Hi, a lot of our customers run small server rooms full of kit with only one power cord: switches, firewalls, storage. They have two independent supplies, but that kit can only use one. I'd like us to make a 2U rack transfer switch with switched outlets. It takes two 200 to 240 V, 32 A feeds on IEC 60309 plugs with 3 m cords, and moves the load across within 10 ms when the chosen feed fails. It must never tie the feeds together, and the pins of an unplugged cord must be dead. We need at least fourteen C13 outlets and a couple of C19, each switchable over the network. One overload mustn't black out everything, and a control fault mustn't drop a load. Someone at the rack should see which feed is in use and what it's carrying. The network electronics will age first, so they must be replaceable with the loads running. They take ordinary RJ45 leads and a USB stick.

It goes in a standard 19 inch rack: 450 mm opening, 88.9 mm of height, fixing holes 465.1 by 76.2 mm apart. Keep it under 350 mm deep including anything fixed on the back, and under 10 kg with cords, so one fitter can manage. Air round it can reach 45 °C, and nobody will service it. Plugs get shoved and yanked at 50 N, and someone will lean on the hanging cords with 80 N. IEC 62368-1 applies, with an earth path of 0.1 ohm at most.

Plan on 3,000 a year at a middle-market price. We're a normal electrical enclosure maker: laser and punch cutting, folding, welding, painting, some machining and an assembly floor, with outside suppliers for castings, mouldings, pressings, extrusions, circuit boards and catalogue parts.

**Design reasoning**

**What 32 A and 10 ms demand**

Each feed brings 230 V × 32 A = 7.4 kW. The whole current passes the transfer contacts, so their loss matters in a case that nobody will clean. A fan or filter would need service, so the case itself must shed the heat. Its outside is about 0.30 m². At 8 W/m²K, 30 W warms it by about 12 K.

Solid-state switches would be fast, but at about 1.2 V they lose 1.2 × 32 = 38 W in each switched pole. Relays lose far less, so the 10 ms has to come from quick detection and a hard kick to the coils.

**Keeping two feeds apart**

A separate relay for each feed would let one driver fault close both. I use one 50 A changeover in each pole instead. Its single moving contact rests on input A, so no state of the drive can join the inputs within a pole.

Ahead of the changeovers, each input has a back-feed relay in live and in neutral, held only by that input's own 12 V supply. An unplugged cord is therefore cut off in both poles. To go to B, a charged capacitor pulls the changeovers in and 12 V holds them. To return to A, their springs do the work.

**Eighteen outlets across one rear panel**

One long row doesn't fit. Even fourteen C13 at 23.5 pitch and two C19 bodies of 41 take 411 mm, which leaves no room in a 433 mm body for cord entries and breakers. Two rows, 40 mm apart, do fit. Each has eight C13 and one C19, and that gives 16 and 2.

The rows are also the electrical split. Each is a bank behind its own 16 A breaker, so an overload on one leaves the other running. Two banks of 20 A could together draw 40 A from a 32 A feed, and trip first one feed, then the other; 2 × 16 = 32 A.

Snap-in outlets with loose wires would need over fifty conductors. Instead, each row has one circuit board with the contacts soldered into it. A relay per outlet feeds its load when at rest, so a dead controller switches no outlet off.

**Carrying current and plug force**

- The live rail is tinned copper, 8 × 0.91 mm: 16 A / 7.3 mm² = 2.2 A/mm².
- Neutral and earth each run in one brass strip per four outlets, with jaws formed on it. Its bar is 10.4 × 0.91 mm, or 1.7 A/mm² at 16 A.
- Jaws are spread about 1.2 mm by a 2 mm pin, and grip with an estimated 7 N (C13) or 9 N (C19).

The outlet bodies are flame-retardant polycarbonate. A post at each end is screwed to the rear panel and to the board, and a flange bears behind the panel. A 50 N push on the end outlet of a four-way block puts 50 × 88/106 = 42 N on the nearer post.

**A network module that comes out live**

Putting the network electronics on an inner board would mean opening the cover beside live mains. They go in a cartridge at the front right instead, with a colour display, two buttons, four RJ45 jacks and a USB socket. It slides in a steel bay. Two captive screws hold it, and a plug that floats 0.8 mm each way finds its socket on the control board. The outlet relays stay with the controller in the frame.

The notch for levering the module out is at its right edge. A 3 mm guide pin sits beside it, so the pull doesn't cock the module. Twelve spring fingers in the bay's roof earth its shell. Five lamps at the front show the power path.

**Case, brackets and cord support**

Floor, front and sides are one folded sheet of 1.21 mm DC01 steel. Cover and rear panel are the same sheet. The case screws are M3 with heads 0.9 mm deep, because a standard countersunk head is deeper than the sheet. The rack brackets are 1.9 mm steel. Sixteen M4 threads a side give each bracket four places from front to rear.

With 80 N on the outlet cords, a body of about 5 kg and 3 kg of input cords, the moment at the bracket screws is about 80 × 0.27 + 50 × 0.09 + 30 × 0.22 = 33 N·m. Even if one bracket took it all, that is at most about 320 N on each of its four M4 screws with the direct shear.

The cords are tied to a folded channel between the two rows of plugs. It is 8 mm high, because only about 10 mm is free there. At 80 N in mid-span the bending moment is 80 × 292/4 = 5,840 N·mm. Over a section modulus of 57 mm³ at a tie slot, that is about 102 MPa. DC01 yields at 140 MPa or more.

**Processes at 3,000 a year**

Sheet parts are turret-punched and folded, which needs no dedicated dies. They want few bend radii, corner reliefs and tapped collars for thread depth. Most are powder coated, with threads and earth points masked. The bay and the module's shell are galvanised and unpainted, so that they conduct where they touch.

Outlet bodies, buttons and light pipes run into thousands and are moulded. They need draft and no undercuts, so the latch windows open to the back. Contacts and rails are blanked, formed on a multi-slide where they have bends, and tinned. Film parts are cut on steel-rule dies.

Breakers, glands, cords, connectors, display, relays, terminals and screws are bought. The relays, power supplies and control circuits aren't drawn.

**Order of assembly**

1. Press standoffs and studs into the chassis before coating.
2. Fit the lamp board and the bay with its finger strip. Lower the control board and slide it 15 mm forward, so its socket enters the bay. Add the insulating sheet and transfer board.
3. Solder each outlet board, lower it onto its outlets with the light pipes in place, and screw the bank to the rear panel. Add glands and breakers.
4. Fit the rear panel, bring in the cords, and wire earth first.
5. Bond and close the cover. Fit tray and overlay, then slide in the finished module.

**Check against the brief**

- *Transfer within 10 ms:* to be tested. I estimate 8 ms, of which 2 to 3 is detection.
- *Feeds never tied:* met within a pole for any state of the drive, by the single moving contact; the arc at a transfer under load is to be tested. Not met if one changeover sticks while the other moves: that leaves the loads between live of one feed and neutral of the other, so both poles need a single relay with linked contacts; its speed is to be tested too. *Dead pins on an unplugged cord:* to be tested.
- *Feeds:* two 32 A IEC 60309 plugs on 3.05 m cords; met. Temperature rise at 32 A, and working from 200 to 240 V, are to be tested.
- *Outlets:* 16 C13 and 2 C19, where at least 14 and 2 are asked; met. Each is to have its own relay, which isn't in the model yet, so switching over the network is to be tested.
- *Overload:* met by two banks of 16 A, as 2 × 16 = 32 A is what a feed carries. Whether a bank's breaker always trips before the feed's own, also at a short circuit, is to be tested.
- *Control fault:* met for a dead or resetting controller while input A is live, by relays that feed at rest; with A dead, holding the changeovers on B is to be tested. Not met for a controller that wrongly pulls a relay: it can still switch its outlet off, or with the changeovers move every load to a dead input B, so the drive of each of these relays must need a second, independent signal, which adds parts to the control board. Relays at rest also mean that all outlets come on together at a cold start; whether the breakers bear that inrush is to be tested.
- *Feed and load visible, RJ45 and USB:* met in the layout, by five lamps, a display, a current transformer for each bank, four RJ45 jacks and a USB A socket. The readings are to be tested.
- *Module swap with loads running:* met in the layout. Access through the open bay is to be checked with a test finger.
- *Rack fit:* 433 mm body, about 445 over the bracket screws in an opening of 450, 88 high in 88.9, holes 465.1 by 76.2; met.
- *Depth:* about 307 mm from buttons to tray, under 350; met.
- *Mass:* about 8 kg with cords, as drawn. That leaves 2 kg of the 10 for the relays, power supplies and control circuits, which need less; met.
- *45 °C:* not met between close neighbours, otherwise to be tested. I expect 65 to 69 °C inside, near the parts' limits, and close neighbours in the rack will make it worse. If they shut in floor and cover, 0.11 m² is left: 30 / (8 × 0.11) = 34 K instead of 12 K, past those limits. The sides therefore have vent slots, 26 a side of 3 × 28 mm. They keep a finger out but let in dust, and a rack bracket in a middle place covers some of them. In such low sides I estimate that they carry off 8 W at best, and the other 22 W still mean 22 / (8 × 0.11) = 25 K, past those limits. Unless a test in a full rack shows better, a rack unit must stay free above and below, which the brief doesn't offer.
- *No service:* no fan or filter; relay life is to be tested.
- *50 N on plugs:* to be tested, as the push ends in narrow webs of the rear panel.
- *80 N on cords:* met by calculation for the tray's channel; its feet, the rear panel and the ears of the rack brackets are to be tested.
- *IEC 62368-1 and 0.1 ohm earth path:* to be tested. Both cords' earths, the rear panel, the cover and both banks have their own studs or wires.
- *Middle-market price:* not costed; parts, tooling and labour have to be priced before release.

Other weak spots remain. A fully loaded C19 leaves nothing for the C13 in its bank. Whether the breakers hold 16 A in the heat of the case is to be tested; a thermal type trips below its rating at 65 °C, so a hydraulic-magnetic one that fits the panel has to be found. A hard push beside the display, of about 90 N by estimate, could bend the faceplate for good; the bay's back shares the push after 0.5 mm. If a test shows that this doesn't spare it, the faceplate needs a stiffening rib.

The model below doesn't have the linked changeover relay or the second signal yet, and its release waits for both, and for an answer to the heat between close neighbours. A two-pole relay has to be found that carries 32 A from either input, moves in time and fits the transfer board. The second signal needs a source that doesn't fail with the controller. The large sheet parts need their edges brushed by hand before coating.

design.py (build123d, millimetres) builds the pieces and their assembly, and ends with product, the parts list, where each made piece names the folder of its shop programs. Its other words: bodies: what moves as one, the first standing still; joins: how the copies of a body hold; joints: a tree, each at 0 in the pose drawn; after: joints that move first; holds_by: the pair that keeps a setting, or hand, or load; flexible: thin and springy; stops: copies that meet at the end of a range; cables: drawn only; order: each copy with the way it comes from, and how far; show: about six seconds of the product at work; comes_out: pulls right out; beside: lies by the product; bends: pressed aside as the other moves; yearly: how many are made in a year; spec: the ratings, loads, sizes and flows of such a product; tools: tool points with their payload. Part 1 of 2:

FILE: design.py
"""2U rack automatic transfer switch: two 32 A inputs, 16 C13 and 2 C19 switched outlets."""
from build123d import *

# Case
W, D, H = 433, 215, 88
T, R, HEAVY_T = 1.21, 1.2, 1.9  # 18 gauge steel, its inside bend radius, and 14 gauge
SEAM, RELIEF, LIP = 0.3, 3.4, 14
WALL_H = H - T
EAR_PITCH, EAR_ROWS = 22, 50  # M4 holes for the rack brackets, in pairs
EAR_YS, EAR_ZS = (11, 76.5, 116.5, 182), (H / 2 - EAR_ROWS / 2, H / 2 + EAR_ROWS / 2)
VENT, VENT_ZS = (3, 28), (H / 2 - 16, H / 2 + 16)  # slots in the sides, clear of the brackets' threads
VENT_YS = (48, 55, 62, 69, 84, 91, 107.5, 124, 131, 146, 153, 160, 167)
REAR_SCREW_Y, REAR_TAB, INSET = D - 6.5, 28, 8.5
REAR_SCREWS = [(x, D - INSET) for x in (-140, 0, 140)]  # through floor and cover
LIP_SCREWS = [(s * (W / 2 - INSET), y) for s in (-1, 1) for y in (22, D / 2, D - 22)]
HEAD_D, SINK_D, COLLAR_H = 5.5, 5.6, {2.5: 1.0, 3: 1.1, 4: 1.3}
STANDOFF_D, BOARD_T, BOARD_HOLE = 4.2, 1.6, 3.2
CLINCH = 0.1
GROUND_NUT_D = 5.4  # shank of an M4 clinch nut
COAT_ROOM = 0.15  # two coats of powder

# Power path lamps (x, z): input A, A selected, input B, B selected, output
LAMP_X, LAMP_Z, LAMP_DX, LAMP_DZ = 5.5, 19.5, 20, 7.5
LAMPS = [(-LAMP_DX, LAMP_DZ), (0, LAMP_DZ), (-LAMP_DX, -LAMP_DZ), (0, -LAMP_DZ), (LAMP_DX, 0)]
LED_HOLE = 3.6
OVERLAY, OVERLAY_AT = (135, 41, 0.25), (-2, 23)
LAMP_BOARD, LAMP_SCREWS, LAMP_STANDOFF = (80, 28), [(-34, 0), (34, 0)], 5

# Network module, from the middle of its face
MODULE_X, MODULE_Z, FACE_W, FACE_H, PLAY = 131, 22.5, 125, 41.5, 0.35
KEY_X, PORT_Y, PORT_H = -50, 9, 16
STATUS_AT, BUTTONS, BUTTON_D, STROKE = (KEY_X, 15.5), [(KEY_X, 5.5), (KEY_X, -11.5)], 11.4, 0.25
BUTTON_PLAY = 0.4  # the cap's flange lies so far behind the faceplate
LCD_AT, LCD = (-18, 0), (27, 30)
LAN_AT, LAN_W, LINK_LAMPS = (8.5, PORT_Y), 17.5, [(7, 6), (7, -6)]
JACKS, JACK_W = [(27.3, PORT_Y), (27.3, -PORT_Y), (43.8, -PORT_Y)], 13
USB_AT, USB = (41, PORT_Y), (6.8, 14.4)
CAPTIVES, SLEEVE_D, SLEEVE_L, NOTCH = [(58.5, 13), (58.5, -13)], 5.5, 6, (1.5, 6)
STUDS, STUD_L, SPACER_L, SPACER_THREAD = [(-38, 12.5), (-38, -12.5), (8.5, -11), (48.2, 9)], 15, 30, 6
GUIDE_AT, GUIDE_D, GUIDE_L = (59, 6.5), 3, 20  # beside the notch, so that a pull there can't cock the module
SHELL_X, SHELL_R, NET_BOARD_H, PORT_L, SWITCH_H = (-60, 52.2), 2.4, 38, 16.5, 11
NET_Y = T + STUD_L  # front of the network board
SHELL_Y = NET_Y + BOARD_T + SPACER_L + T
PLUG_AT, PLUG, PLUG_Z, PLUG_FLOAT = (34, -9), (19, 10), (-11, 5), 0.8  # it floats in the shell's back
PLUG_PITCH, SOCKET_NOSE, PLUG_HEADER = 2.54, (15, 6, 9), (-19.5, -9)

# Module bay
BAY_PLAY, PULL = (0.5, 0.3), 70  # play at the left and the right
STRIP_GAP, FINGER_T, FINGER_PITCH, FINGERS = 2, 0.15, 8, 12  # the contact strip over the module
BAY_X = (MODULE_X + SHELL_X[0] - BAY_PLAY[0], MODULE_X + SHELL_X[1] + BAY_PLAY[1])
BAY_H, BAY_D = MODULE_Z + FACE_H / 2 + STRIP_GAP + T, 50.5  # its back, 0.5 behind the module's screw heads, shares a hard push
BAY_SCREWS = [(x, y) for x in (BAY_X[0] - INSET, BAY_X[1] + INSET) for y in (15, 44)]

# Boards on the floor, each from its middle
FLOOR_STANDOFF = 8
BOARD_Z = FLOOR_STANDOFF + BOARD_T
CONTROL, CONTROL_AT = (110, 70), (145, 92)
CONTROL_SCREWS = [(x, y) for x in (-30, 50) for y in (-30, 30)]
SOCKET_AT = (MODULE_X + PLUG_AT[0] - CONTROL_AT[0], -CONTROL[1] / 2 + 4)
CONTROL_HEADERS = {"transfer": (-48, 8), "lamps": (-48, -20), "bank 1": (-8, 28), "bank 2": (24, 28)}
TRANSFER, TRANSFER_AT, INSULATOR_T = (252, 126), (-75, 80), 0.5  # input A on its left, B on its right; live at the rear, neutral in front
TRANSFER_SCREWS = [(s * x, s * y) for s in (-1, 1) for x, y in ((90, 58), (90, -58), (28, 58), (27, 0))]
TERMINALS = {"LA": (-72, 43), "LB": (72, 43), "NA": (-72, -43), "NB": (72, -43), "L1": (-30.5, 34), "L2": (-19.5, 34), "N1": (19.5, -34), "N2": (30.5, -34)}
TERMINAL, TERMINAL_MOUTH, TERMINAL_PINS, TERMINAL_HOLE = (9.4, 18.5, 14.4), (-1.9, 3), 14, 2.1
GUARD_AT, GUARD_PINS = (54.8, 23), (13.8, 6)  # the four back-feed relays, and their contact pins
SENSORS, SENSOR_Z = [(-40, 0), (40, 0)], 13

# Earth studs: the floor's for both cords, the rear panel, both banks and the cover
EARTH_STUDS, PANEL_STUD, COVER_STUD = [(x, 153) for x in (-196, -180, -164, -75, -40, -5)], (-162.5, 78), (-60, 140)
WASHER_T, TRAY_WASHER_T, SPRING_T, RING_T, RING_L, BARREL_Z = 0.8, 0.5, 0.9, 1, 21.8, 2.8

# Outlets to IEC 60320; on their board x runs along the row, y down and z to the rear
ROWS, ROW_DEPTH, FACE_Z = (24, 64), 35, 37.5
BLOCK_H, WALL, RIB, GROOVE_DEPTH, FLANGE = 33, 1.8, 1.35, 18, 1.5
PANEL_Z, FLOOR_Z = ROW_DEPTH - T, FACE_Z - GROOVE_DEPTH - WALL
ROOT_R, WINDOW_W, SHUT_OFF = 0.6, 7.5, 3.5  # inside corners; the latch window at its foot, and the lean of its sides
POST_D, POST_OUT, POST_Y, PILOT_D, PILOT_L = 6.4, 5, -7, 2.5, 16  # a post at each end is screwed to the panel and to the board
PITCH, GANG = 23.5, 4
C13_L, C13_PINS, C13_PIPE = GANG * PITCH + 2, {"L": (-2, -7), "PE": (2, 0), "N": (-2, 7)}, (9.55, 13.3)
C19_L, C19_PINS, C19_PIPE = 41, {"L": (6.5, -4), "PE": (0, 4), "N": (-6.5, -4)}, (17.3, 13.3)
BLOCK_XS, C19_X = (-55, 59), 145.5
BLOCKS = [(x, C13_L) for x in BLOCK_XS] + [(C19_X, C19_L)]
CELLS = [(i - (GANG - 1) / 2) * PITCH for i in range(GANG)]
C13_XS = [x + cell for x in BLOCK_XS for cell in CELLS]
PIPES = [(x + C13_PIPE[0], C13_PIPE[1]) for x in C13_XS] + [(C19_X + C19_PIPE[0], C19_PIPE[1])]
ROW_BOARD_X, ROW_BOARD_H, ROW_TERMINAL_X, ROW_HEADER_X = (-134.5, 209), 39, -123.5, 203
ROW_POLES = (-7.5, 0, 7.5)  # live, earth, neutral
ROW_SCREWS = [(x + s * (length / 2 + POST_OUT), POST_Y) for x, length in BLOCKS for s in (-1, 1)]
ROW_RELAY_XS = [x + 2 for x in C13_XS + [C19_X]]

# Their contacts; each place is on the middle line of the strip, as (y, z)
STRIP_T, STRIP_R, C13_W, C19_W = 0.91, 0.75, 8, 10
LEG_Y, FOOT_Z, KNEE_Z, THROAT, FLARE = 1.67, 5.5, 22.5, (0.83, FACE_Z - 8), (1.65, FACE_Z - 5.5)
BAR_Z, TAIL_W, TAIL_LEG, TAIL_SLOT = (7.2, FLOOR_Z - 0.1), 3, 5, (3.6, 1.25)
C13_TAIL, C19_TAIL = (-w / 2 - 1.2 - TAIL_LEG / 2 for w in (C13_W, C19_W))
RAIL_ENDS, BUS_Y, BUS_H = (-55, 51), -15.2, 8
C19_WAYS = {"L": -1, "PE": 1, "N": 1}  # the live contact is turned round, which keeps its tail from the others
CONTACTS = [(x + C13_PINS["L"][0], C13_PINS["L"][1]) for x in C13_XS]
RAILS = {pole: [(x + C13_PINS[pole][0], C13_PINS[pole][1]) for x in BLOCK_XS] for pole in ("N", "PE")}
C13_TAILS = [(x + C13_TAIL, y - LEG_Y) for x, y in CONTACTS]
C19_TAILS = {pole: (C19_X + x + C19_WAYS[pole] * C19_TAIL, y - C19_WAYS[pole] * LEG_Y) for pole, (x, y) in C19_PINS.items()}
RAIL_TAILS = {pole: [(x + end, y - LEG_Y) for x, y in places for end in RAIL_ENDS] for pole, places in RAILS.items()}
BUS_TAILS = [(x, BUS_Y) for x in [ROW_TERMINAL_X - TERMINAL_PINS / 2, ROW_TERMINAL_X] + ROW_RELAY_XS]

# The rest of the rear
GLANDS, GLAND_D = [(-188, z) for z in ROWS], 25
BREAKER_X, BREAKER, ROCKER_SWING = -146, (15, 32, 44), 20
TABS, TAB, FLAG_Z = [(0, -10), (0, 10)], (6.3, 0.8, 9), 13  # the breaker's push-on tabs
GROUND_AT = (-164, H / 2)
TRAY_X, TRAY_Y, TRAY_RIM, TRAY_CHEEK, TRAY_FOOT = (-114, 178), (D + 60, D + 90), 8, 30, 18
TRAY_SCREWS = [(x + s * 11, z) for x, s in zip(TRAY_X, (-1, 1)) for z in (10, H - 10)]
RACK_W, RACK_HOLES, EAR_LEG = 482.6, (465.1, 76.2), 44  # 19 inch rack, 2U
MAINS_PLUGS, MAINS_PLUG_D, MAINS_PLUG_L = [(-180, 380), (-105, 380)], 62, 150
MAINS_PIN_Z, MAINS_PIN_CIRCLE = 104, 25  # IEC 60309 32 A: pins of 6 and an earth pin of 8

UP, DOWN = (Align.CENTER, Align.CENTER, Align.MIN), (Align.CENTER, Align.CENTER, Align.MAX)
CUT = Mode.SUBTRACT


def shifted(points, by):
    return [(x + by[0], y + by[1]) for x, y in points]


FLOOR_STANDOFFS = shifted(TRANSFER_SCREWS, TRANSFER_AT) + shifted(CONTROL_SCREWS, CONTROL_AT)


def front(x=0, z=0, y=0):
    """A place that faces the front."""
    return Location(Plane((x, y, z), (1, 0, 0), (0, -1, 0)))


def rear(x=0, z=0, y=D):
    """A place that faces the rear."""
    return Location(Plane((x, y, z), (1, 0, 0), (0, 1, 0)))


def side(s, y, z):
    """A place on the left (-1) or right (1) side."""
    return Pos(s * W / 2, y, z) * Rot(0, s * 90, 0)


def under(x, y, z=0):
    return Pos(x, y, z) * Rot(180, 0, 0)


def block(xs, ys, zs):
    """A box between three pairs of coordinates."""
    (x0, x1), (y0, y1), (z0, z1) = sorted(xs), sorted(ys), sorted(zs)
    return Solid.make_box(x1 - x0, y1 - y0, z1 - z0, Plane((x0, y0, z0)))


def folded(axis, span, *middle, t=T, r=R):
    """Sheet along an axis, bent to a middle line in the other two coordinates."""
    plane = {"x": Plane.YZ.offset(span[0]), "y": Plane.XZ.offset(-span[1]), "z": Plane.XY.offset(span[0])}[axis]
    with BuildPart(mode=Mode.PRIVATE) as sheet:
        with BuildSketch(plane):
            with BuildLine(mode=Mode.PRIVATE) as line:
                Polyline(*middle)
            for half in (Side.LEFT, Side.RIGHT):
                add(Face(line.wire().offset_2d(t / 2, Kind.INTERSECTION, half)))
        extrude(amount=span[1] - span[0], dir=plane.z_dir)
        for corner in middle[1:-1]:
            for edge in sheet.edges().filter_by(Axis((0, 0, 0), plane.z_dir)).sort_by_distance(plane.from_local_coords(corner))[:2]:
                fillet(edge, r if edge.is_interior else r + t)
    return sheet.part


def turned(*profile):
    """A solid of revolution about z, from (radius, z) corners."""
    with BuildPart(mode=Mode.PRIVATE) as solid:
        with BuildSketch(Plane.XZ):
            Polygon(*profile, align=None)
        revolve(axis=Axis.Z)
    return solid.part


def ring(bore, d, z0, z1):
    return turned((bore / 2, z0), (d / 2, z0), (d / 2, z1), (bore / 2, z1))


def drafted(sketch, z0, z1, draft=0.5):
    """A sketch at z0, extruded to z1 and narrowing on its way."""
    with BuildPart(mode=Mode.PRIVATE) as prism:
        extrude(sketch.faces(), abs(z1 - z0), taper=draft)
    return Pos(0, 0, z0) * (prism.part if z1 > z0 else prism.part.mirror(Plane.XY))


def pierce(part, places, d=None, sink=False, tap=None):
    """Plain holes, countersinks or tapped collars in a sheet whose outer face lies at the places."""
    with BuildPart(mode=Mode.PRIVATE) as sheet:
        add(part)
        with Locations(*places):
            if tap:
                Cylinder((tap + T) / 2, T + COLLAR_H[tap], align=DOWN)
                Cylinder(tap / 2, T + COLLAR_H[tap], align=DOWN, mode=CUT)
            elif sink:
                add(turned((0, 0), (SINK_D / 2, 0), (SINK_D / 2 - 0.9, -0.9), (SINK_D / 2 - 0.9, -T), (0, -T)), mode=CUT)
            else:
                Cylinder(d / 2, T, align=DOWN, mode=CUT)
    return sheet.part


# ---- Case; its cut edges are to be broken by 0.2, and are drawn square
def make_chassis():
    x, z = W / 2 - T / 2, WALL_H - T / 2
    mouth = (MODULE_X - FACE_W / 2 - PLAY, MODULE_X + FACE_W / 2 + PLAY)
    with BuildPart() as chassis:
        add(folded("y", (RELIEF, D), (LIP - W / 2, z), (-x, z), (-x, T / 2), (x, T / 2), (x, z), (W / 2 - LIP, z)))
        add(folded("x", (RELIEF - W / 2, W / 2 - RELIEF), (T / 2, WALL_H), (T / 2, T / 2), (LIP, T / 2)))
        add(block((-W / 2, W / 2), (0, T), (RELIEF, WALL_H)))
        for s in (-1, 1):  # the sides run on to the seam behind the front
            add(block((s * W / 2, s * (W / 2 - T)), (T + SEAM, RELIEF), (RELIEF, WALL_H - RELIEF)))
        add(block((-W / 2, W / 2), (RELIEF, 2 * (T + SEAM) + R), (WALL_H - RELIEF, WALL_H)), mode=CUT)  # the lips stop short of the cover's bend
        add(block(mouth, (0, RELIEF), (0, MODULE_Z + FACE_H / 2 + PLAY)), mode=CUT)  # the bay's mouth runs through the bend
        with Locations(*[(0, y, z) for y in VENT_YS for z in VENT_ZS]):  # vent slots, through both sides
            Box(W, *VENT, mode=CUT)
    part = pierce(chassis.part, [side(s, y + dy, z) for s in (-1, 1) for y in EAR_YS for dy in (0, EAR_PITCH) for z in EAR_ZS], tap=4)
    part = pierce(part, [Pos(*p, WALL_H) for p in LIP_SCREWS], tap=3)
    part = pierce(part, [side(s, REAR_SCREW_Y, H / 2) for s in (-1, 1)] + [under(*p) for p in REAR_SCREWS + BAY_SCREWS], sink=True)
    part = pierce(part, [under(*p) for p in FLOOR_STANDOFFS] + [front(*p) for p in shifted(LAMP_SCREWS, (LAMP_X, LAMP_Z))], STANDOFF_D)
    part = pierce(part, [under(*p) for p in EARTH_STUDS], 4)
    return pierce(part, [front(*p) for p in shifted(LAMPS, (LAMP_X, LAMP_Z))], LED_HOLE)


def make_cover():
    y = T + SEAM
    with BuildPart() as cover:  # its front edge turns down behind the front wall
        add(folded("x", (RELIEF - W / 2, W / 2 - RELIEF), (y + T / 2, H - 10), (y + T / 2, H - T / 2), (D, H - T / 2)))
        add(block((-W / 2, W / 2), (y + RELIEF, D), (WALL_H, H)))
    part = pierce(cover.part, [Pos(*COVER_STUD, H)], 4)
    return pierce(part, [Pos(*p, H) for p in LIP_SCREWS + REAR_SCREWS], sink=True)


def make_rear_panel():
    x, y, low, top, inset = W / 2 - 1.5 * T - COAT_ROOM, D - T / 2, 1.5 * T, WALL_H - T / 2, T + RELIEF
    with BuildPart() as panel:
        add(folded("x", (LIP + 1 - W / 2, W / 2 - LIP - 1), (D - LIP, low), (y, low), (y, top), (D - LIP, top)))
        add(block((T + SEAM - W / 2, W / 2 - T - SEAM), (D - T, D), (inset, WALL_H - RELIEF)))
        for s in (-1, 1):  # reliefs for the side tabs
            add(block((s * W / 2, s * (W / 2 - inset)), (D - T, D), (H / 2 - REAR_TAB / 2 - 2, H / 2 + REAR_TAB / 2 + 2)), mode=CUT)
        add(folded("z", (H / 2 - REAR_TAB / 2, H / 2 + REAR_TAB / 2), (-x, D - LIP), (-x, y), (x, y), (x, D - LIP)))
        with BuildSketch(Plane.XZ.offset(-D)):
            for z in ROWS:
                for at, length in BLOCKS:
                    with Locations((at, z)):
                        Rectangle(length + 2 * PLAY, BLOCK_H + 2 * PLAY)
                with Locations((BREAKER_X, z)):
                    Rectangle(BREAKER[0] + SEAM, BREAKER[1] + SEAM)
            with Locations(*GLANDS):
                Circle(GLAND_D / 2 + 0.1)
        extrude(amount=T, mode=CUT)
    part = pierce(panel.part, [rear(x, z - y) for z in ROWS for x, y in ROW_SCREWS], BOARD_HOLE)
    part = pierce(part, [rear(*PANEL_STUD)], 4)
    part = pierce(part, [rear(*GROUND_AT)], GROUND_NUT_D)
    return pierce(part, [rear(*p) for p in TRAY_SCREWS] + [side(s, REAR_SCREW_Y, H / 2) * Pos(0, 0, -T - COAT_ROOM) for s in (-1, 1)]
                  + [place for p in REAR_SCREWS for place in (under(*p, T), Pos(*p, WALL_H))], tap=3)


def make_cord_tray():
    """A channel between the two rows of plugs, with slots for cable ties. Its cheeks take the load to the rear panel's flanges."""
    (x0, x1), (y0, y1), near, gauge = TRAY_X, TRAY_Y, D + HEAVY_T / 2, dict(t=HEAVY_T, r=HEAVY_T)
    low, top, relief = (H - TRAY_RIM) / 2, (H + TRAY_RIM - HEAVY_T) / 2, 2 * HEAVY_T
    with BuildPart() as tray:
        add(folded("x", (x0 + 6, x1 - 6), (y0, low), (y0, top), (y1, top), (y1, low), **gauge))
        add(folded("y", (y0 + relief, y1 - relief), (x0, low - TRAY_CHEEK), (x0, top), (x1, top), (x1, low - TRAY_CHEEK), **gauge))
        for x, s in zip(TRAY_X, (-1, 1)):
            add(folded("z", (5, H - 5), (x + s * TRAY_FOOT, near), (x, near), (x, D + TRAY_FOOT), **gauge))
            add(block((x - HEAVY_T / 2, x + HEAVY_T / 2), (D + LIP, y0 + relief), (low - TRAY_CHEEK, low)))
        with Locations(*[(x + dx, (y0 + y1) / 2, top) for x in C13_XS + [C19_X] for dx in (-5.5, 5.5)]):
            Box(3, 10, HEAVY_T, mode=CUT)
        with Locations(*[rear(*p) for p in TRAY_SCREWS]):
            Cylinder(3.6 / 2, HEAVY_T, align=UP, mode=CUT)
    return tray.part


def make_rack_bracket():
    """Ear for a 19 inch rack, 2U. It is supplied loose, and fits either side."""
    with BuildPart() as bracket:
        add(folded("y", (-H / 2, H / 2), (EAR_LEG, HEAVY_T / 2), (HEAVY_T / 2, HEAVY_T / 2), (HEAVY_T / 2, (RACK_W - W) / 2), t=HEAVY_T, r=HEAVY_T))
        with Locations((EAR_YS[0] + EAR_PITCH / 2, 0, HEAVY_T)):
            with GridLocations(EAR_PITCH, EAR_ROWS, 2, 2):
                Hole(4.5 / 2)
        with BuildSketch(Plane.YZ):
            with Locations(*[(s * RACK_HOLES[1] / 2, (RACK_HOLES[0] - W) / 2) for s in (-1, 1)]):
                SlotOverall(10, 7, rotation=90)
        extrude(amount=HEAVY_T, mode=CUT)
    return bracket.part

def make_bay():
    (x0, x1), z, y = (BAY_X[0] - T / 2, BAY_X[1] + T / 2), BAY_H - T / 2, SLEEVE_L + T / 2
    with BuildPart() as bay:
        add(folded("y", (T, BAY_D - 1), (x0, T + RELIEF), (x0, z), (x1, z), (x1, T + RELIEF)))
        for x, s in ((x0, -1), (x1, 1)):  # feet
            add(folded("y", (SLEEVE_L + RELIEF, BAY_D - 1), (x, LIP), (x, 1.5 * T), (x + s * LIP, 1.5 * T)))
        add(block((x1 - RELIEF, x1 + T), (0, SLEEVE_L + RELIEF), (0, BAY_H)), mode=CUT)
        add(folded("z", (T + RELIEF, BAY_H - RELIEF - 1), (x1, LIP), (x1, y), (x1 + 13, y)))  # flange for the module's screws
        add(folded("x", (x0 + RELIEF, x1 - RELIEF), (BAY_D - LIP, z), (BAY_D + 2, z), (BAY_D + 2, T + SEAM)))
        with Locations(front(MODULE_X + PLUG_AT[0], MODULE_Z + PLUG_AT[1], BAY_D + 2)):
            Box(*(size + 2 * PLUG_FLOAT + 2 for size in PLUG), T, mode=CUT)
    part = pierce(bay.part, [under(*p, T) for p in BAY_SCREWS], tap=3)
    part = pierce(part, [front(MODULE_X + GUIDE_AT[0], MODULE_Z + GUIDE_AT[1], SLEEVE_L)], GUIDE_D + 0.4)
    return pierce(part, [front(*p, SLEEVE_L) for p in shifted(CAPTIVES, (MODULE_X, MODULE_Z))], tap=2.5)


def make_finger_strip():
    """It closes the seam over the module and earths its shell: each finger is drawn 0.4 into it, and presses with 0.4 N."""
    end, z = FINGERS * FINGER_PITCH / 2 - 1, -FINGER_T / 2
    with BuildPart() as strip:
        add(block((-end, end), (0, 5), (-FINGER_T, 0)))
        with GridLocations(FINGER_PITCH, 0, FINGERS, 1):
            add(folded("x", (1 - FINGER_PITCH / 2, FINGER_PITCH / 2 - 1), (4, z), (7, z), (15, -STRIP_GAP - 0.4), (17.5, -STRIP_GAP / 2), t=FINGER_T, r=1))
    return strip.part


def plate(size, t, holes, d, corner=2):
    with BuildPart(mode=Mode.PRIVATE) as flat:
        with BuildSketch():
            RectangleRounded(*size, corner)
            with Locations(*holes):
                Circle(d / 2, mode=CUT)
        extrude(amount=t)
    return flat.part


def make_overlay():
    return plate(OVERLAY[:2], OVERLAY[2], shifted(LAMPS, (LAMP_X - OVERLAY_AT[0], LAMP_Z - OVERLAY_AT[1])), 4, corner=1)


def make_insulator():
    return plate((TRANSFER[0] + 2, TRANSFER[1] + 2), INSULATOR_T, TRANSFER_SCREWS, STANDOFF_D + 0.4)

# ---- Network module
def make_faceplate():
    with BuildPart() as face:
        with BuildSketch():
            Rectangle(FACE_W, FACE_H)
            for places, (w, h) in (([LCD_AT], LCD), ([LAN_AT], (LAN_W, PORT_H)), (JACKS, (JACK_W, PORT_H)), ([USB_AT], USB)):
                with Locations(*places):
                    Rectangle(w + 2 * PLAY, h + 2 * PLAY, mode=CUT)
            for places, d in (([STATUS_AT], LED_HOLE), (BUTTONS, BUTTON_D + 2 * PLAY), (CAPTIVES, SLEEVE_D - CLINCH)):
                with Locations(*places):
                    Circle(d / 2, mode=CUT)
            with Locations((FACE_W / 2, 0)):  # notch to lever the module out
                Rectangle(2 * NOTCH[0], NOTCH[1], mode=CUT)
        extrude(amount=-T)
    return face.part


def make_shell():
    """A box, open to the front. It slides on the floor, and the round bends of its back lead it into the bay."""
    (x0, x1), low, top = SHELL_X, 1.5 * T + COAT_ROOM - MODULE_Z, FACE_H / 2 - T / 2
    back, sides, relief = T / 2 - SHELL_Y, -NET_Y - BOARD_T - 2, SHELL_R + 2 * T
    with BuildPart() as shell:
        add(folded("x", (x0 + relief, x1 - relief), (low, -RELIEF), (low, back), (top, back), (top, -RELIEF)))
        for x, end in ((x0 + T / 2, top - RELIEF), (x1 - T / 2, STUDS[-1][1] - 7)):  # the right side leaves room for a spacer
            add(folded("y", (low + RELIEF, end), (x, sides), (x, back), (0, back), r=SHELL_R))
        with Locations((*STUDS[-1], back)):
            Box(7, 8, T)
        with Locations((*PLUG_AT, back)):
            Box(*(size + 2 * PLUG_FLOAT for size in PLUG), T, mode=CUT)
    return pierce(shell.part, [under(*p, -SHELL_Y) for p in STUDS], BOARD_HOLE)


def make_button():
    """It slips over the switch's stem, and its flange shuts it in. z = 0 is the back of the faceplate."""
    r, seat, flange = BUTTON_D / 2, SWITCH_H - STUD_L, -BUTTON_PLAY
    with BuildPart() as button:
        add(turned((0, 2), (r - 0.1, 2), (r, flange), (r + 1, flange), (r + 1, flange - 1.2), (r - 1.3, flange - 1.2), (r - 1.4, 0.3),
                   (2.95, 0.3), (2.85, seat - 2), (1.9, seat - 2), (1.85, seat), (1.2, seat), (1.15, 0.3), (0, 0.3)))
        fillet(button.edges().group_by(Axis.Z)[-1], 0.3)
        add(turned((0, 1.75), (r - 1.5, 1.75), (r - 1.1, 2), (0, 2)), mode=CUT)  # dished inside its rim
    return button.part


# ---- Outlets
def c13_outline(grow=0, longer=0):
    """IEC 60320 C13 boss, 23 x 15.8."""
    with BuildSketch(mode=Mode.PRIVATE) as outline:
        Rectangle(15.8 + 2 * grow, 23 + 2 * grow + longer)
        corners = outline.vertices().group_by(Axis.X)
        chamfer(corners[-1], 5 + 0.6 * grow)
        fillet(outline.vertices().group_by(Axis.X)[0], 2.5 + grow / 2)
    return outline.face()


def c19_outline(grow=0):
    """IEC 60320 C19 boss, 28 x 20."""
    with BuildSketch(mode=Mode.PRIVATE) as outline:
        RectangleRounded(28 + 2 * grow, 20 + 2 * grow, 4 + 1.3 * grow)
    return outline.face()


def groove(outline, gap):
    """The room for a plug's shroud. The boss has the standard's size at its root."""
    with BuildPart(mode=Mode.PRIVATE) as room:
        add(drafted(outline(*gap), FACE_Z, FACE_Z - GROOVE_DEPTH))
        add(drafted(outline(), FACE_Z - GROOVE_DEPTH, FACE_Z + 1), mode=CUT)
        fillet(room.edges().group_by(Axis.Z)[0], ROOT_R)
    return room.part


def latch_window(outline, gap):
    """The room for a locking plug's latch, open to the back. It leans out of the groove, as the mould's halves shut on its sides."""
    with BuildSketch(mode=Mode.PRIVATE) as foot:
        with Locations((0, -BLOCK_H / 2)):
            Rectangle(WINDOW_W, BLOCK_H - outline(*gap).bounding_box().size.Y + 2.2)
    return drafted(foot.sketch, FLOOR_Z, PANEL_Z - WALL, SHUT_OFF)


C13 = dict(length=C13_L, cells=CELLS, outline=c13_outline, gap=(2.85, 1), pins=C13_PINS, slot=4.5, pipe=C13_PIPE,
           feet=[-7], ribs=[(0, y, 30, RIB) for y in (-3.5, 3.5)], cores=[(C13_PIPE[0], -C13_PIPE[1])])
C19 = dict(length=C19_L, cells=[0], outline=c19_outline, gap=(3.5,), pins=C19_PINS, slot=6.5, pipe=C19_PIPE,
           feet=[-9, 9], ribs=[(0, 0, 30, RIB), (0, -10, RIB, 20), (-7, 10, RIB, 20)], cores=[(sx * C19_PIPE[0], sy * C19_PIPE[1]) for sx, sy in ((1, -1), (-1, -1), (-1, 1))])


def outlet(length, cells, outline, gap, pins, slot, pipe, feet, ribs, cores):
    """Its posts and feet stand on the board at z = 0; its posts and flange bear behind the rear panel."""
    def each(points):
        return Locations(*[(cell + x, y) for cell in cells for x, y in points])

    def oblong(w, h, r=0):
        with BuildSketch(mode=Mode.PRIVATE) as plan:
            RectangleRounded(w, h, r) if r else Rectangle(w, h)
        return plan.sketch

    with BuildPart() as pockets:  # one for each contact
        add(drafted(outline(-1.15), FLOOR_Z, FACE_Z - WALL))
        for x, y, w, h in ribs:
            add(Pos(x, y) * drafted(oblong(w, h), FACE_Z - WALL, FLOOR_Z), mode=CUT)
        fillet(pockets.edges() - pockets.edges().group_by(Axis.Z)[0], ROOT_R)
    with BuildPart() as tongue:  # it stands in a contact's flare, beside the slot, and holds the contact in line with it
        loft([Pos(0, 0, z) * oblong(w, h).face() for w, h, z in ((1.5, 2.3, FACE_Z - WALL), (1.4, 2.2, FLARE[1]), (1.35, 1.1, FLARE[1] - 1.6))], ruled=True)
    span, pilot = length + 2 * POST_OUT, turned((0, 0), (PILOT_D / 2, 0), (PILOT_D / 2 - 0.15, PILOT_L), (0, PILOT_L))
    with BuildPart() as body:
        add(drafted(oblong(length, BLOCK_H, 1), PANEL_Z, FACE_Z, 1))
        add(drafted(oblong(length, BLOCK_H, 1), PANEL_Z, FLOOR_Z))
        add(drafted(oblong(length + 2 * FLANGE, BLOCK_H + 2 * FLANGE, 2), PANEL_Z, PANEL_Z - WALL, 1))
        with Locations((0, POST_Y)):
            add(drafted(oblong(span, POST_D - 1.4), PANEL_Z, PANEL_Z - WALL, 1))
            add(drafted(oblong(span, WALL), PANEL_Z, FLOOR_Z))
            with GridLocations(span, 0, 2, 1):
                add(turned((0, 0), (POST_D / 2 - 0.3, 0), (POST_D / 2, PANEL_Z), (0, PANEL_Z)))
                add([pilot, under(0, 0, PANEL_Z) * pilot], mode=CUT)
        with each([(x, s * (BLOCK_H / 2 - 1.1)) for x in feet for s in (-1, 1)]):
            add(drafted(oblong(5, WALL), FLOOR_Z, 0, 1))
        with each([(0, 0)]):
            add(groove(outline, gap), mode=CUT)
            add([pockets.part, latch_window(outline, gap)], mode=CUT)
        with each(pins.values()):
            add(drafted(oblong(slot + 0.4, 2.7), FACE_Z, FACE_Z - WALL, 6), mode=CUT)
        with each([(x + s * (slot / 2 + 0.9), y) for x, y in pins.values() for s in (-1, 1)]):
            add(tongue.part)
        with each(cores + [pipe]):  # the corners are cored from the back
            add(turned((0, FLOOR_Z), (1.65, FLOOR_Z), (1.48, FACE_Z - WALL), (0, FACE_Z - WALL)), mode=CUT)
        with each([pipe]):
            Cylinder(1.48, FACE_Z, align=UP, mode=CUT)
    return body.part


def make_c13_block():
    return outlet(**C13)


def make_c19_body():
    return outlet(**C19)


def make_light_pipe():
    """Its hollow foot stands over the lamp, shut in between board and outlet."""
    with BuildPart() as pipe:
        add(turned((0, 1.2), (1.1, 1.2), (1.15, 0), (2.2, 0), (2.05, FLOOR_Z - 0.3), (1.45, FLOOR_Z - 0.3), (1.28, FACE_Z), (0, FACE_Z)))
    return pipe.part


def contact_strip(jaws, width, tails):
    """A bar with a pair of flared jaws at each outlet. The 2 mm pin spreads them by 1.2, and they pinch it with 7 N (C19: 9 N).
    The legs of its solder tails take the push of a plug, and the floor of the outlet, just over the bar, takes the pull."""
    bar, jaw = (-LEG_Y - STRIP_T / 2, STRIP_T / 2 - LEG_Y), [(LEG_Y, FOOT_Z), (LEG_Y, KNEE_Z), THROAT, FLARE]
    ends = [x + s * width / 2 for x in jaws for s in (-1, 1)] + [x + s * TAIL_LEG / 2 for x in tails for s in (-1, 1)]
    with BuildPart() as strip:
        add(block((min(ends), max(ends)), bar, BAR_Z))
        with Locations(*[(x, 0) for x in jaws]):
            add(folded("x", (-width / 2, width / 2), *[(-y, z) for y, z in jaw[::-1]], *jaw, t=STRIP_T, r=STRIP_R))
        with Locations(*[(x, 0) for x in tails]):
            add(block((-TAIL_LEG / 2, TAIL_LEG / 2), bar, (0, BAR_Z[0])))
            add(block((-TAIL_W / 2, TAIL_W / 2), bar, (-2 * BOARD_T, 0)))
    return strip.part


def make_contact():
    return contact_strip([0], C13_W, [C13_TAIL])


def make_c19_contact():
    return contact_strip([0], C19_W, [C19_TAIL])


def make_rail():
    return contact_strip(CELLS, C13_W, RAIL_ENDS)


def make_live_rail():
    """It stands on edge on the back of the outlet board, with a tail at each relay."""
    xs, strip = [x for x, _ in BUS_TAILS], (-STRIP_T / 2, STRIP_T / 2)
    with BuildPart() as rail:
        add(block((xs[0] - TAIL_W / 2, xs[-1] + TAIL_W / 2), strip, (-BUS_H, 0)))
        with Locations(*[(x, 0) for x in xs]):
            add(block((-TAIL_W / 2, TAIL_W / 2), strip, (0, 2 * BOARD_T)))
    return rail.part


# ---- Bare boards
def make_transfer_board():
    with BuildPart() as board:
        add(plate(TRANSFER, BOARD_T, TRANSFER_SCREWS, BOARD_HOLE))
        with Locations(*TERMINALS.values()):
            with GridLocations(0, TERMINAL_PINS, 1, 2):
                Hole(TERMINAL_HOLE / 2)
        with GridLocations(2 * GUARD_AT[0], 2 * (GUARD_AT[1] + GUARD_PINS[1]), 2, 2):
            with GridLocations(2 * GUARD_PINS[0], 0, 2, 1):
                Hole(1.8 / 2)
    return board.part


def make_control_board():
    return plate(CONTROL, BOARD_T, CONTROL_SCREWS, BOARD_HOLE)


def make_lamp_board():
    return plate(LAMP_BOARD, BOARD_T, LAMP_SCREWS, BOARD_HOLE)


def make_network_board():
    middle = sum(SHELL_X) / 2
    with BuildPart() as board:
        with Locations((middle, 0)):
            add(plate((SHELL_X[1] - SHELL_X[0] - 2 * PLAY, NET_BOARD_H), BOARD_T, shifted(STUDS, (-middle, 0)), BOARD_HOLE))
    return board.part


def make_outlet_board():
    middle = sum(ROW_BOARD_X) / 2
    with BuildPart() as board:
        with Locations((middle, 0)):
            add(plate((ROW_BOARD_X[1] - ROW_BOARD_X[0], ROW_BOARD_H), BOARD_T, shifted(ROW_SCREWS, (-middle, 0)), BOARD_HOLE))
        with BuildSketch():
            with Locations(*C13_TAILS, *C19_TAILS.values(), *RAIL_TAILS["N"], *RAIL_TAILS["PE"], *BUS_TAILS):
                SlotOverall(*TAIL_SLOT)
            with Locations(*[(ROW_TERMINAL_X + s * TERMINAL_PINS / 2, y) for s, y in zip((-1, 1, -1), ROW_POLES)]):
                Circle(TERMINAL_HOLE / 2)
        extrude(amount=BOARD_T, mode=CUT)
    return board.part


# ---- Bought parts; those on a board stand on z = 0, without their solder pins
def recess(d, top):
    """The cross recess in a screw head of diameter d."""
    with BuildPart(mode=Mode.PRIVATE) as cross:
        with Locations((0, 0, top)):
            Box(0.6 * d, 0.13 * d, d, align=DOWN)
            Box(0.13 * d, 0.6 * d, d, align=DOWN)
            Cone(0.05 * d, 0.3 * d, 0.26 * d, align=DOWN, mode=Mode.INTERSECT)
    return cross.part


def make_pan_screw(d, length):
    head, k = {2.9: (5.5, 2.4), 3: (5.6, 2.4), 4: (8, 3.1)}[d]
    with BuildPart() as screw:
        add(turned((0, -length), (d / 2, -length), (d / 2, 0), (head / 2, 0), (head / 2, k), (0, k)))
        fillet(screw.edges().group_by(Axis.Z)[-1], k / 2)
        add(recess(head, k), mode=CUT)
    return screw.part


def make_case_screw():
    """M3 x 6, its head cut short for thin sheet."""
    with BuildPart() as screw:
        add(turned((0, -6), (1.5, -6), (1.5, -0.9), (HEAD_D / 2 - 0.85, -0.9), (HEAD_D / 2, -0.05), (HEAD_D / 2, 0), (0, 0)))
        add(recess(HEAD_D, 0), mode=CUT)
    return screw.part


def make_captive_screw():
    """M2.5, with a waist that the neck of its sleeve holds."""
    with BuildPart() as screw:
        add(turned((0, -9.5), (1.25, -9.5), (1.25, -SLEEVE_L), (0.9, -SLEEVE_L), (0.9, -1.5), (2.3, -0.1), (2.3, 0), (0, 0)))
        add(recess(4.6, 0), rotation=(0, 0, 45), mode=CUT)
    return screw.part


def make_captive_sleeve():
    return turned((2.4, 0), (1, -1.4), (1, -2), (1.35, -2), (1.35, -SLEEVE_L), (SLEEVE_D / 2, -SLEEVE_L), (SLEEVE_D / 2, 0))


def make_nut(d, flats, h):
    with BuildPart() as nut:
        with BuildSketch():
            RegularPolygon(flats / 2, 6, major_radius=False)
            Circle(d / 2, mode=CUT)
        extrude(amount=h)
    return nut.part


def make_clinch_nut():
    return turned((2, -0.9), (GROUND_NUT_D / 2, -0.9), (GROUND_NUT_D / 2, 0), (3.95, 0), (3.95, 2), (2, 2))


def make_toothed_washer(d, t):
    with BuildPart() as washer:
        add(ring(d + 0.3, 2 * d, 0, t))
        with PolarLocations(d, 8):
            Box(d / 2, d / 4, 2 * t, mode=CUT)
    return washer.part


def make_spring_washer():
    with BuildPart() as washer:
        add(ring(4.6, 7.6, 0, SPRING_T))
        add(block((0, 4), (-0.15, 0.15), (0, SPRING_T)), mode=CUT)
    return washer.part


def make_spacer():
    with BuildPart() as spacer:
        add(make_nut(3, 5.5, SPACER_L))
        add(ring(0, 3, -SPACER_THREAD, SPACER_L - SPACER_THREAD))
    return spacer.part


def make_weld_stud():
    return turned((0, STUD_L), (0, 7), (1.5, 7), (1.5, 0), (2.5, 0), (2.5, STUD_L))


def make_guide_pin():
    r = GUIDE_D / 2
    return turned((0, 0), (r + 0.7, 0), (r + 0.7, 0.8), (r, 0.8), (r, GUIDE_L - 4), (0.3, GUIDE_L), (0, GUIDE_L))


def make_ring_terminal():
    with BuildPart() as lug:
        Cylinder(4.75, RING_T, align=UP)
        add(block((-2.4, 2.4), (0, 9), (0, RING_T)))
        with Locations(Pos(0, 0, BARREL_Z) * Rot(-90, 0, 0)):
            add(ring(4.7, 6.7, 8.3, RING_L))
        Hole(4.3 / 2)
    return lug.part


def make_push_on():
    """It springs onto a 6.3 tab; the wire leaves toward +x."""
    with BuildPart() as flag:
        add(block((-4.5, 4.5), (-2.2, 2.2), (0.5, FLAG_Z)))
        Box(*TAB, align=UP, mode=CUT)
        with Locations(Pos(0, 0, FLAG_Z) * Rot(0, 90, 0)):
            Cylinder(3.2, 14)
            Cylinder(2.1, 7, align=UP, mode=CUT)
    return flag.part


def make_terminal():
    with BuildPart() as terminal:
        with Locations((TERMINAL_MOUTH[0], 0)):
            Box(*TERMINAL, align=UP)
        with Locations((*TERMINAL_MOUTH, TERMINAL[2])):
            Hole(2.6, 10)
    return terminal.part


def make_row_terminal():
    with BuildPart() as terminal:
        Box(16, 24, 19, align=UP)
        with Locations(*[(0, y, 19) for y in ROW_POLES]):
            Hole(2.4, 10)
    return terminal.part


def make_current_sensor():
    with BuildPart() as sensor:
        with BuildSketch(Plane.YZ):
            Rectangle(23, SENSOR_Z, align=(Align.CENTER, Align.MIN))
            with Locations((0, SENSOR_Z)):
                Circle(11.5)
                Circle(4.5, mode=CUT)
        extrude(amount=5.5, both=True)
    return sensor.part


def make_led(spacer=0):
    with BuildPart() as led:
        add(turned((0, 0), (1.9, 0), (1.9, spacer + 1), (1.5, spacer + 1), (1.5, spacer + 5.2), (0, spacer + 5.2)))
        fillet(led.edges().group_by(Axis.Z)[-1], 1.2)
    return led.part


def make_display():
    with BuildPart() as display:  # the glass stands in the window, on a hollow carrier
        Box(LCD[0] + 3, LCD[1] + 4, STUD_L - 0.1, align=UP)
        Box(*LCD, NET_Y - 0.2, align=UP)
        Box(LCD[0], LCD[1] + 1, STUD_L - 3, align=UP, mode=CUT)
    return display.part


def make_jack(width, lamps=()):
    """RJ45 jack, 11.9 x 6.8 with latch slots of 6.3 and 4.06 toward +x."""
    x, catch = width / 2 - 4, PORT_L - 2.4
    with BuildPart() as jack:
        Box(width, PORT_H, PORT_L, align=UP)
        add(block((x - 6.8, x), (-5.95, 5.95), (catch - 6.5, PORT_L)), mode=CUT)
        add(block((x - 1.5, x + 1.5), (-3.15, 3.15), (catch - 8.8, PORT_L)), mode=CUT)
        add(block((x, x + 3), (-2.03, 2.03), (catch, PORT_L)), mode=CUT)
        add(block((x, x + 3), (-3.15, 3.15), (catch - 8.8, catch)), mode=CUT)
        with Locations((x - 6.8, 0, PORT_L)):  # the comb that holds the eight contacts
            with GridLocations(0, 1.02, 1, 8):
                Box(1.6, 0.5, 8, align=DOWN, mode=CUT)
        for at in lamps:
            with Locations((*at, PORT_L)):
                add(make_link_lamp(), mode=CUT)
    return jack.part


def make_link_lamp():
    with BuildPart(mode=Mode.PRIVATE) as lamp:
        Box(2.2, 2.6, 2, align=DOWN)
    return lamp.part

def make_usb_socket():
    """USB type A, 12.5 x 5.12 inside."""
    with BuildPart() as socket:
        Box(5.8, 13.2, PORT_L, align=UP)
        with BuildSketch(Plane.XY.offset(PORT_L)):
            RectangleRounded(*USB, 1.2)
        extrude(amount=-0.6)
        with Locations((0, 0, PORT_L)):
            Box(5.12, 12.5, 9, align=DOWN, mode=CUT)
        add(block((0.1, 1.94), (-5.55, 5.55), (0, PORT_L - 0.6)))
    return socket.part


def make_switch():
    with BuildPart() as body:
        Box(6, 6, 3.5, align=UP)
        with Locations((0, 0, 3.5)):
            Hole(1.8, 2 + STROKE)
    return body.part


def make_module_plug():
    """It floats between its flange and its catches; z = 0 is the back of the shell. A funnel leads the socket in."""
    (w, h), (tail, top), catch = PLUG, PLUG_Z, PLUG[0] / 2 + PLUG_FLOAT + 1.1
    with BuildPart() as plug:
        add(block((-w / 2, w / 2), (-h / 2, h / 2), PLUG_Z))
        add(block((-catch, catch), (-h / 2 - 2, h / 2 + 2), (0, 1.5)))
        with BuildSketch(Plane.XZ):
            Polygon((catch, -T - 0.1), (-catch, -T - 0.1), (-w / 2, tail), (w / 2, tail), align=None)
        extrude(amount=2, both=True)
        with BuildSketch(mode=Mode.PRIVATE) as mouth:
            Rectangle(SOCKET_NOSE[0] + 3, SOCKET_NOSE[1] + 3)
        add(drafted(mouth.sketch, top, top - 1.4, 45), mode=CUT)
        with Locations((0, 0, top - SOCKET_NOSE[2] - 1)):
            Box(SOCKET_NOSE[0] + 0.4, SOCKET_NOSE[1] + 0.4, top - tail, align=UP, mode=CUT)
            for at, length in zip(GridLocations(PLUG_PITCH, PLUG_PITCH, 5, 2).local_locations, (6, 6, 6, 6, 7, 7, 6, 6, 4.5, 6)):
                with Locations(at):  # ground makes first, and the pin that says "present" last
                    Box(0.64, 0.64, length, align=UP)
    return plug.part


def make_module_socket():
    z, tip = MODULE_Z + PLUG_AT[1] - BOARD_Z, SHELL_Y + PLUG_Z[1] - SOCKET_NOSE[2] - CONTROL_AT[1] - SOCKET_AT[1]
    with BuildPart() as socket:
        Box(SOCKET_NOSE[0], 7, z + SOCKET_NOSE[1] / 2, align=UP)
        with Locations(front(0, z)):
            Box(*SOCKET_NOSE[:2], -tip, align=UP)
        chamfer(socket.faces().sort_by(Axis.Y)[0].edges(), 0.6)
        with Locations(front(0, z, tip)):
            with GridLocations(PLUG_PITCH, PLUG_PITCH, 5, 2):
                Box(1, 1, 7, align=DOWN, mode=CUT)
    return socket.part

def make_breaker():
    w, h, depth = BREAKER
    with BuildPart() as body:
        Box(w + 4, h + 4, 2.5, align=UP)
        chamfer(body.edges().group_by(Axis.Z)[-1], 0.8)
        with GridLocations(w, 0, 2, 1):  # fences guard the rocker
            Box(2, h - 4, 9, align=UP)
        Box(w, h, depth, align=DOWN)
        with BuildSketch(Plane.XZ):  # catches behind the coated panel
            Polygon((w / 2 + 0.8, -T - 0.2), (-w / 2 - 0.8, -T - 0.2), (-w / 2, -8), (w / 2, -8), align=None)
        extrude(amount=4, both=True)
        with Locations((0, 0, 2.5)):
            Box(w - 3, h - 7, 11, align=DOWN, mode=CUT)
        with Locations(*[(*p, -depth) for p in TABS]):
            Box(*TAB, align=DOWN)
        Cylinder(1, w - 1, rotation=(0, 90, 0))
    return body.part


def make_rocker():
    with BuildPart() as rocker:
        with BuildSketch(Plane.YZ):
            Polygon((-11, -3), (11, -3), (11, 7), (0, 3), (-11, 3), align=None)
            Circle(1.1, mode=CUT)
        extrude(amount=BREAKER[0] / 2 - 1.7, both=True)
    return rocker.part


def make_gland():
    with BuildPart() as gland:
        add(turned((7.5, -9), (GLAND_D / 2, -9), (GLAND_D / 2, 0), (15, 0), (15, 1), (12.9, 1), (12.9, 8.2), (14.4, 8.2), (14.4, 30), (7.5, 30)))
        fillet(gland.edges().group_by(Axis.Z)[-1].sort_by(SortBy.RADIUS)[-1], 6)
        for z, h in ((1, 6.2), (8.2, 11)):
            with Locations((0, 0, z)):
                add(make_nut(20, 30, h))
    return gland.part


def make_mains_plug():
    """IEC 60309 32 A 2P+E; the cord enters at z = 0."""
    r, top, floor = MAINS_PLUG_D / 2, MAINS_PLUG_L, MAINS_PIN_Z
    with BuildPart() as plug:
        add(turned((0, 0), (14, 0), (17, 3), (17, 24), (r - 5, 45), (r - 3, floor - 10), (r, floor - 10), (r, floor),
                   (28.4, floor), (28.4, top), (24.8, top), (24.8, floor), (0, floor)))
        add(block((27, r), (-2.5, 2.5), (floor, top - 4)))  # key, at the earth pin
    return plug.part


def make_mains_pin(d, length):
    with BuildPart() as pin:
        Cylinder(d / 2, length, align=UP)
        chamfer(pin.edges().group_by(Axis.Z)[-1], 1)
    return pin.part


# ---- Places
MODULE = front(MODULE_X, MODULE_Z)
NET = MODULE * Pos(0, 0, -NET_Y)
LAMP = front(LAMP_X, LAMP_Z, LAMP_STANDOFF)
POWER, LOGIC = Pos(*TRANSFER_AT, BOARD_Z), Pos(*CONTROL_AT, BOARD_Z)
BANKS = [rear(0, z, D - ROW_DEPTH) for z in ROWS]
BELOW = Pos(0, 0, -BOARD_T)
PLUG_SEAT = MODULE * under(*PLUG_AT, -SHELL_Y)
CLAMPS = {name: POWER * Pos(x, y) * Rot(0, 0, 180 * (y < 0)) for name, (x, y) in TERMINALS.items()}
EARTH_POINTS = [Pos(*p) * Rot(0, 0, turn) for p, turn in zip(EARTH_STUDS, (0, 0, 0, 90, 90, 90))]
EARTH_POINTS += [front(*PANEL_STUD, D) * Rot(0, 0, 180), under(*COVER_STUD, H) * Rot(0, 0, -90)]
EARTH_LUGS = [place * Pos(0, 0, T + WASHER_T) for place in EARTH_POINTS]
FLAGS = [front(*p, D - BREAKER[2]) * Rot(0, 0, 180) for z in ROWS for p in shifted(TABS, (BREAKER_X, z))]
PLUGS = [rear(x, MAINS_PLUG_D / 2, y) * Rot(0, 0, -90) for x, y in MAINS_PLUGS]
POLES = [Rot(0, 0, turn) * Pos(MAINS_PIN_CIRCLE / 2, 0, MAINS_PIN_Z) for turn in (0, 120, 240)]

if __name__ == "__main__":
    case_screw, board_screw, tapping_screw = make_case_screw(), make_pan_screw(3, 6), make_pan_screw(2.9, 9.5)
    lug, washer, led, jack, button = make_ring_terminal(), make_toothed_washer(4, WASHER_T), make_led(), make_jack(JACK_W), make_button()
    outlet_board, c13, c19, pipe = make_outlet_board(), make_c13_block(), make_c19_body(), make_light_pipe()
    contact, c19_contact, rail, live_rail = make_contact(), make_c19_contact(), make_rail(), make_live_rail()
    assembly = Compound(children=[
        Location() * make_chassis(),  # Chassis-1
        Location() * make_cover(),  # Cover-1
        Location() * make_rear_panel(),  # Rear panel-1
        Location() * make_bay(),  # Module bay-1
        Pos(sum(BAY_X) / 2, RELIEF, BAY_H - T) * make_finger_strip(),  # Finger strip-1
        Location() * make_cord_tray(),  # Cord tray-1
        front(*OVERLAY_AT) * make_overlay(),  # Overlay-1
        *[Pos(*p, H) * case_screw for p in LIP_SCREWS + REAR_SCREWS],  # Cover screw
        *[under(*p) * case_screw for p in BAY_SCREWS + REAR_SCREWS],  # Floor screw
        *[side(s, REAR_SCREW_Y, H / 2) * case_screw for s in (-1, 1)],  # Side screw
        *[rear(*p, D + HEAVY_T) * make_toothed_washer(3, TRAY_WASHER_T) for p in TRAY_SCREWS],  # Tray washer
        *[rear(*p, D + HEAVY_T + TRAY_WASHER_T) * board_screw for p in TRAY_SCREWS],  # Tray screw
        LAMP * BELOW * make_lamp_board(),  # Lamp board-1
        *[LAMP * Pos(*p) * led for p in LAMPS[:3] + LAMPS[4:]],  # Path LED
        LAMP * Pos(*LAMPS[3]) * led,  # Standby LED-1
        *[LAMP * Pos(*p) * ring(3, STANDOFF_D, 0, LAMP_STANDOFF) for p in LAMP_SCREWS],  # Lamp standoff
        *[LAMP * under(*p, -BOARD_T) * make_pan_screw(3, 5) for p in LAMP_SCREWS],  # Lamp screw
        *[Pos(*p) * ring(3, STANDOFF_D, 0, FLOOR_STANDOFF) for p in FLOOR_STANDOFFS],  # Floor standoff
        *[Pos(*p, BOARD_Z) * board_screw for p in FLOOR_STANDOFFS],  # Board screw
        LOGIC * BELOW * make_control_board(),  # Control board-1
        LOGIC * Pos(*SOCKET_AT) * make_module_socket(),  # Module socket-1
        Pos(*TRANSFER_AT, T) * make_insulator(),  # Insulator-1
        POWER * BELOW * make_transfer_board(),  # Transfer board-1
        *[place * make_terminal() for place in CLAMPS.values()],  # Power terminal
        *[POWER * Pos(*p) * make_current_sensor() for p in SENSORS],  # Current transformer
        *[place * ring(0, 4, 0, 10) for place in EARTH_POINTS],  # Earth stud
        *[place * washer for place in [point * Pos(0, 0, T) for point in EARTH_POINTS] + [rear(*GROUND_AT)]],  # Toothed washer
        *[place * lug for place in EARTH_LUGS],  # Earth ring terminal
        *[place * Pos(0, 0, RING_T) * make_spring_washer() for place in EARTH_LUGS],  # Spring washer
        *[place * Pos(0, 0, RING_T + SPRING_T) * make_nut(4, 7, 3.2) for place in EARTH_LUGS],  # Earth nut
        front(*GROUND_AT, D - T) * make_clinch_nut(),  # Clinch nut-1
        rear(*GROUND_AT, D + WASHER_T) * make_pan_screw(4, 8),  # Earth screw-1
        *[bank * BELOW * outlet_board for bank in BANKS],  # Outlet board
        *[bank * Pos(*p) * contact for bank in BANKS for p in CONTACTS],  # Socket contact
        *[bank * Pos(C19_X + x, y) * Rot(0, 0, 90 - 90 * C19_WAYS[pole]) * c19_contact for bank in BANKS for pole, (x, y) in C19_PINS.items()],  # C19 contact
        *[bank * Pos(*p) * rail for bank in BANKS for p in RAILS["N"]],  # Neutral rail
        *[bank * Pos(*p) * rail for bank in BANKS for p in RAILS["PE"]],  # Earth rail
        *[bank * BELOW * Pos(0, BUS_Y) * live_rail for bank in BANKS],  # Live rail
        *[bank * Pos(*p) * pipe for bank in BANKS for p in PIPES],  # Light pipe
        *[bank * Pos(x, 0) * c13 for bank in BANKS for x in BLOCK_XS],  # C13 block
        *[bank * Pos(C19_X, 0) * c19 for bank in BANKS],  # C19 body
        *[bank * under(ROW_TERMINAL_X, 0, -BOARD_T) * make_row_terminal() for bank in BANKS],  # Terminal block
        *[bank * under(*p, -BOARD_T) * tapping_screw for bank in BANKS for p in ROW_SCREWS],  # Outlet screw
        *[bank * Pos(*p, ROW_DEPTH) * tapping_screw for bank in BANKS for p in ROW_SCREWS],  # Panel screw
        *[rear(BREAKER_X, z) * make_breaker() for z in ROWS],  # Circuit breaker
        *[rear(BREAKER_X, z) * make_rocker() for z in ROWS],  # Breaker rocker
        *[place * make_push_on() for place in FLAGS],  # Push-on terminal
        *[rear(*p) * make_gland() for p in GLANDS],  # Cable gland
        *[front(*p, D - T) * make_nut(GLAND_D, 30, 6) for p in GLANDS],  # Gland locknut
        *[place * make_mains_plug() for place in PLUGS],  # Mains plug
        *[place * POLES[0] * make_mains_pin(8, 45) for place in PLUGS],  # Plug earth pin
        *[place * pole * make_mains_pin(6, 43) for place in PLUGS for pole in POLES[1:]],  # Plug pin
        *[Pos(x, 380) * make_rack_bracket() for x in (-55, 0)],  # Rack bracket
        MODULE * make_faceplate(),  # Faceplate-1
        *[NET * Pos(*p) * make_weld_stud() for p in STUDS],  # Weld stud
        MODULE * under(*GUIDE_AT, -T) * make_guide_pin(),  # Guide pin-1
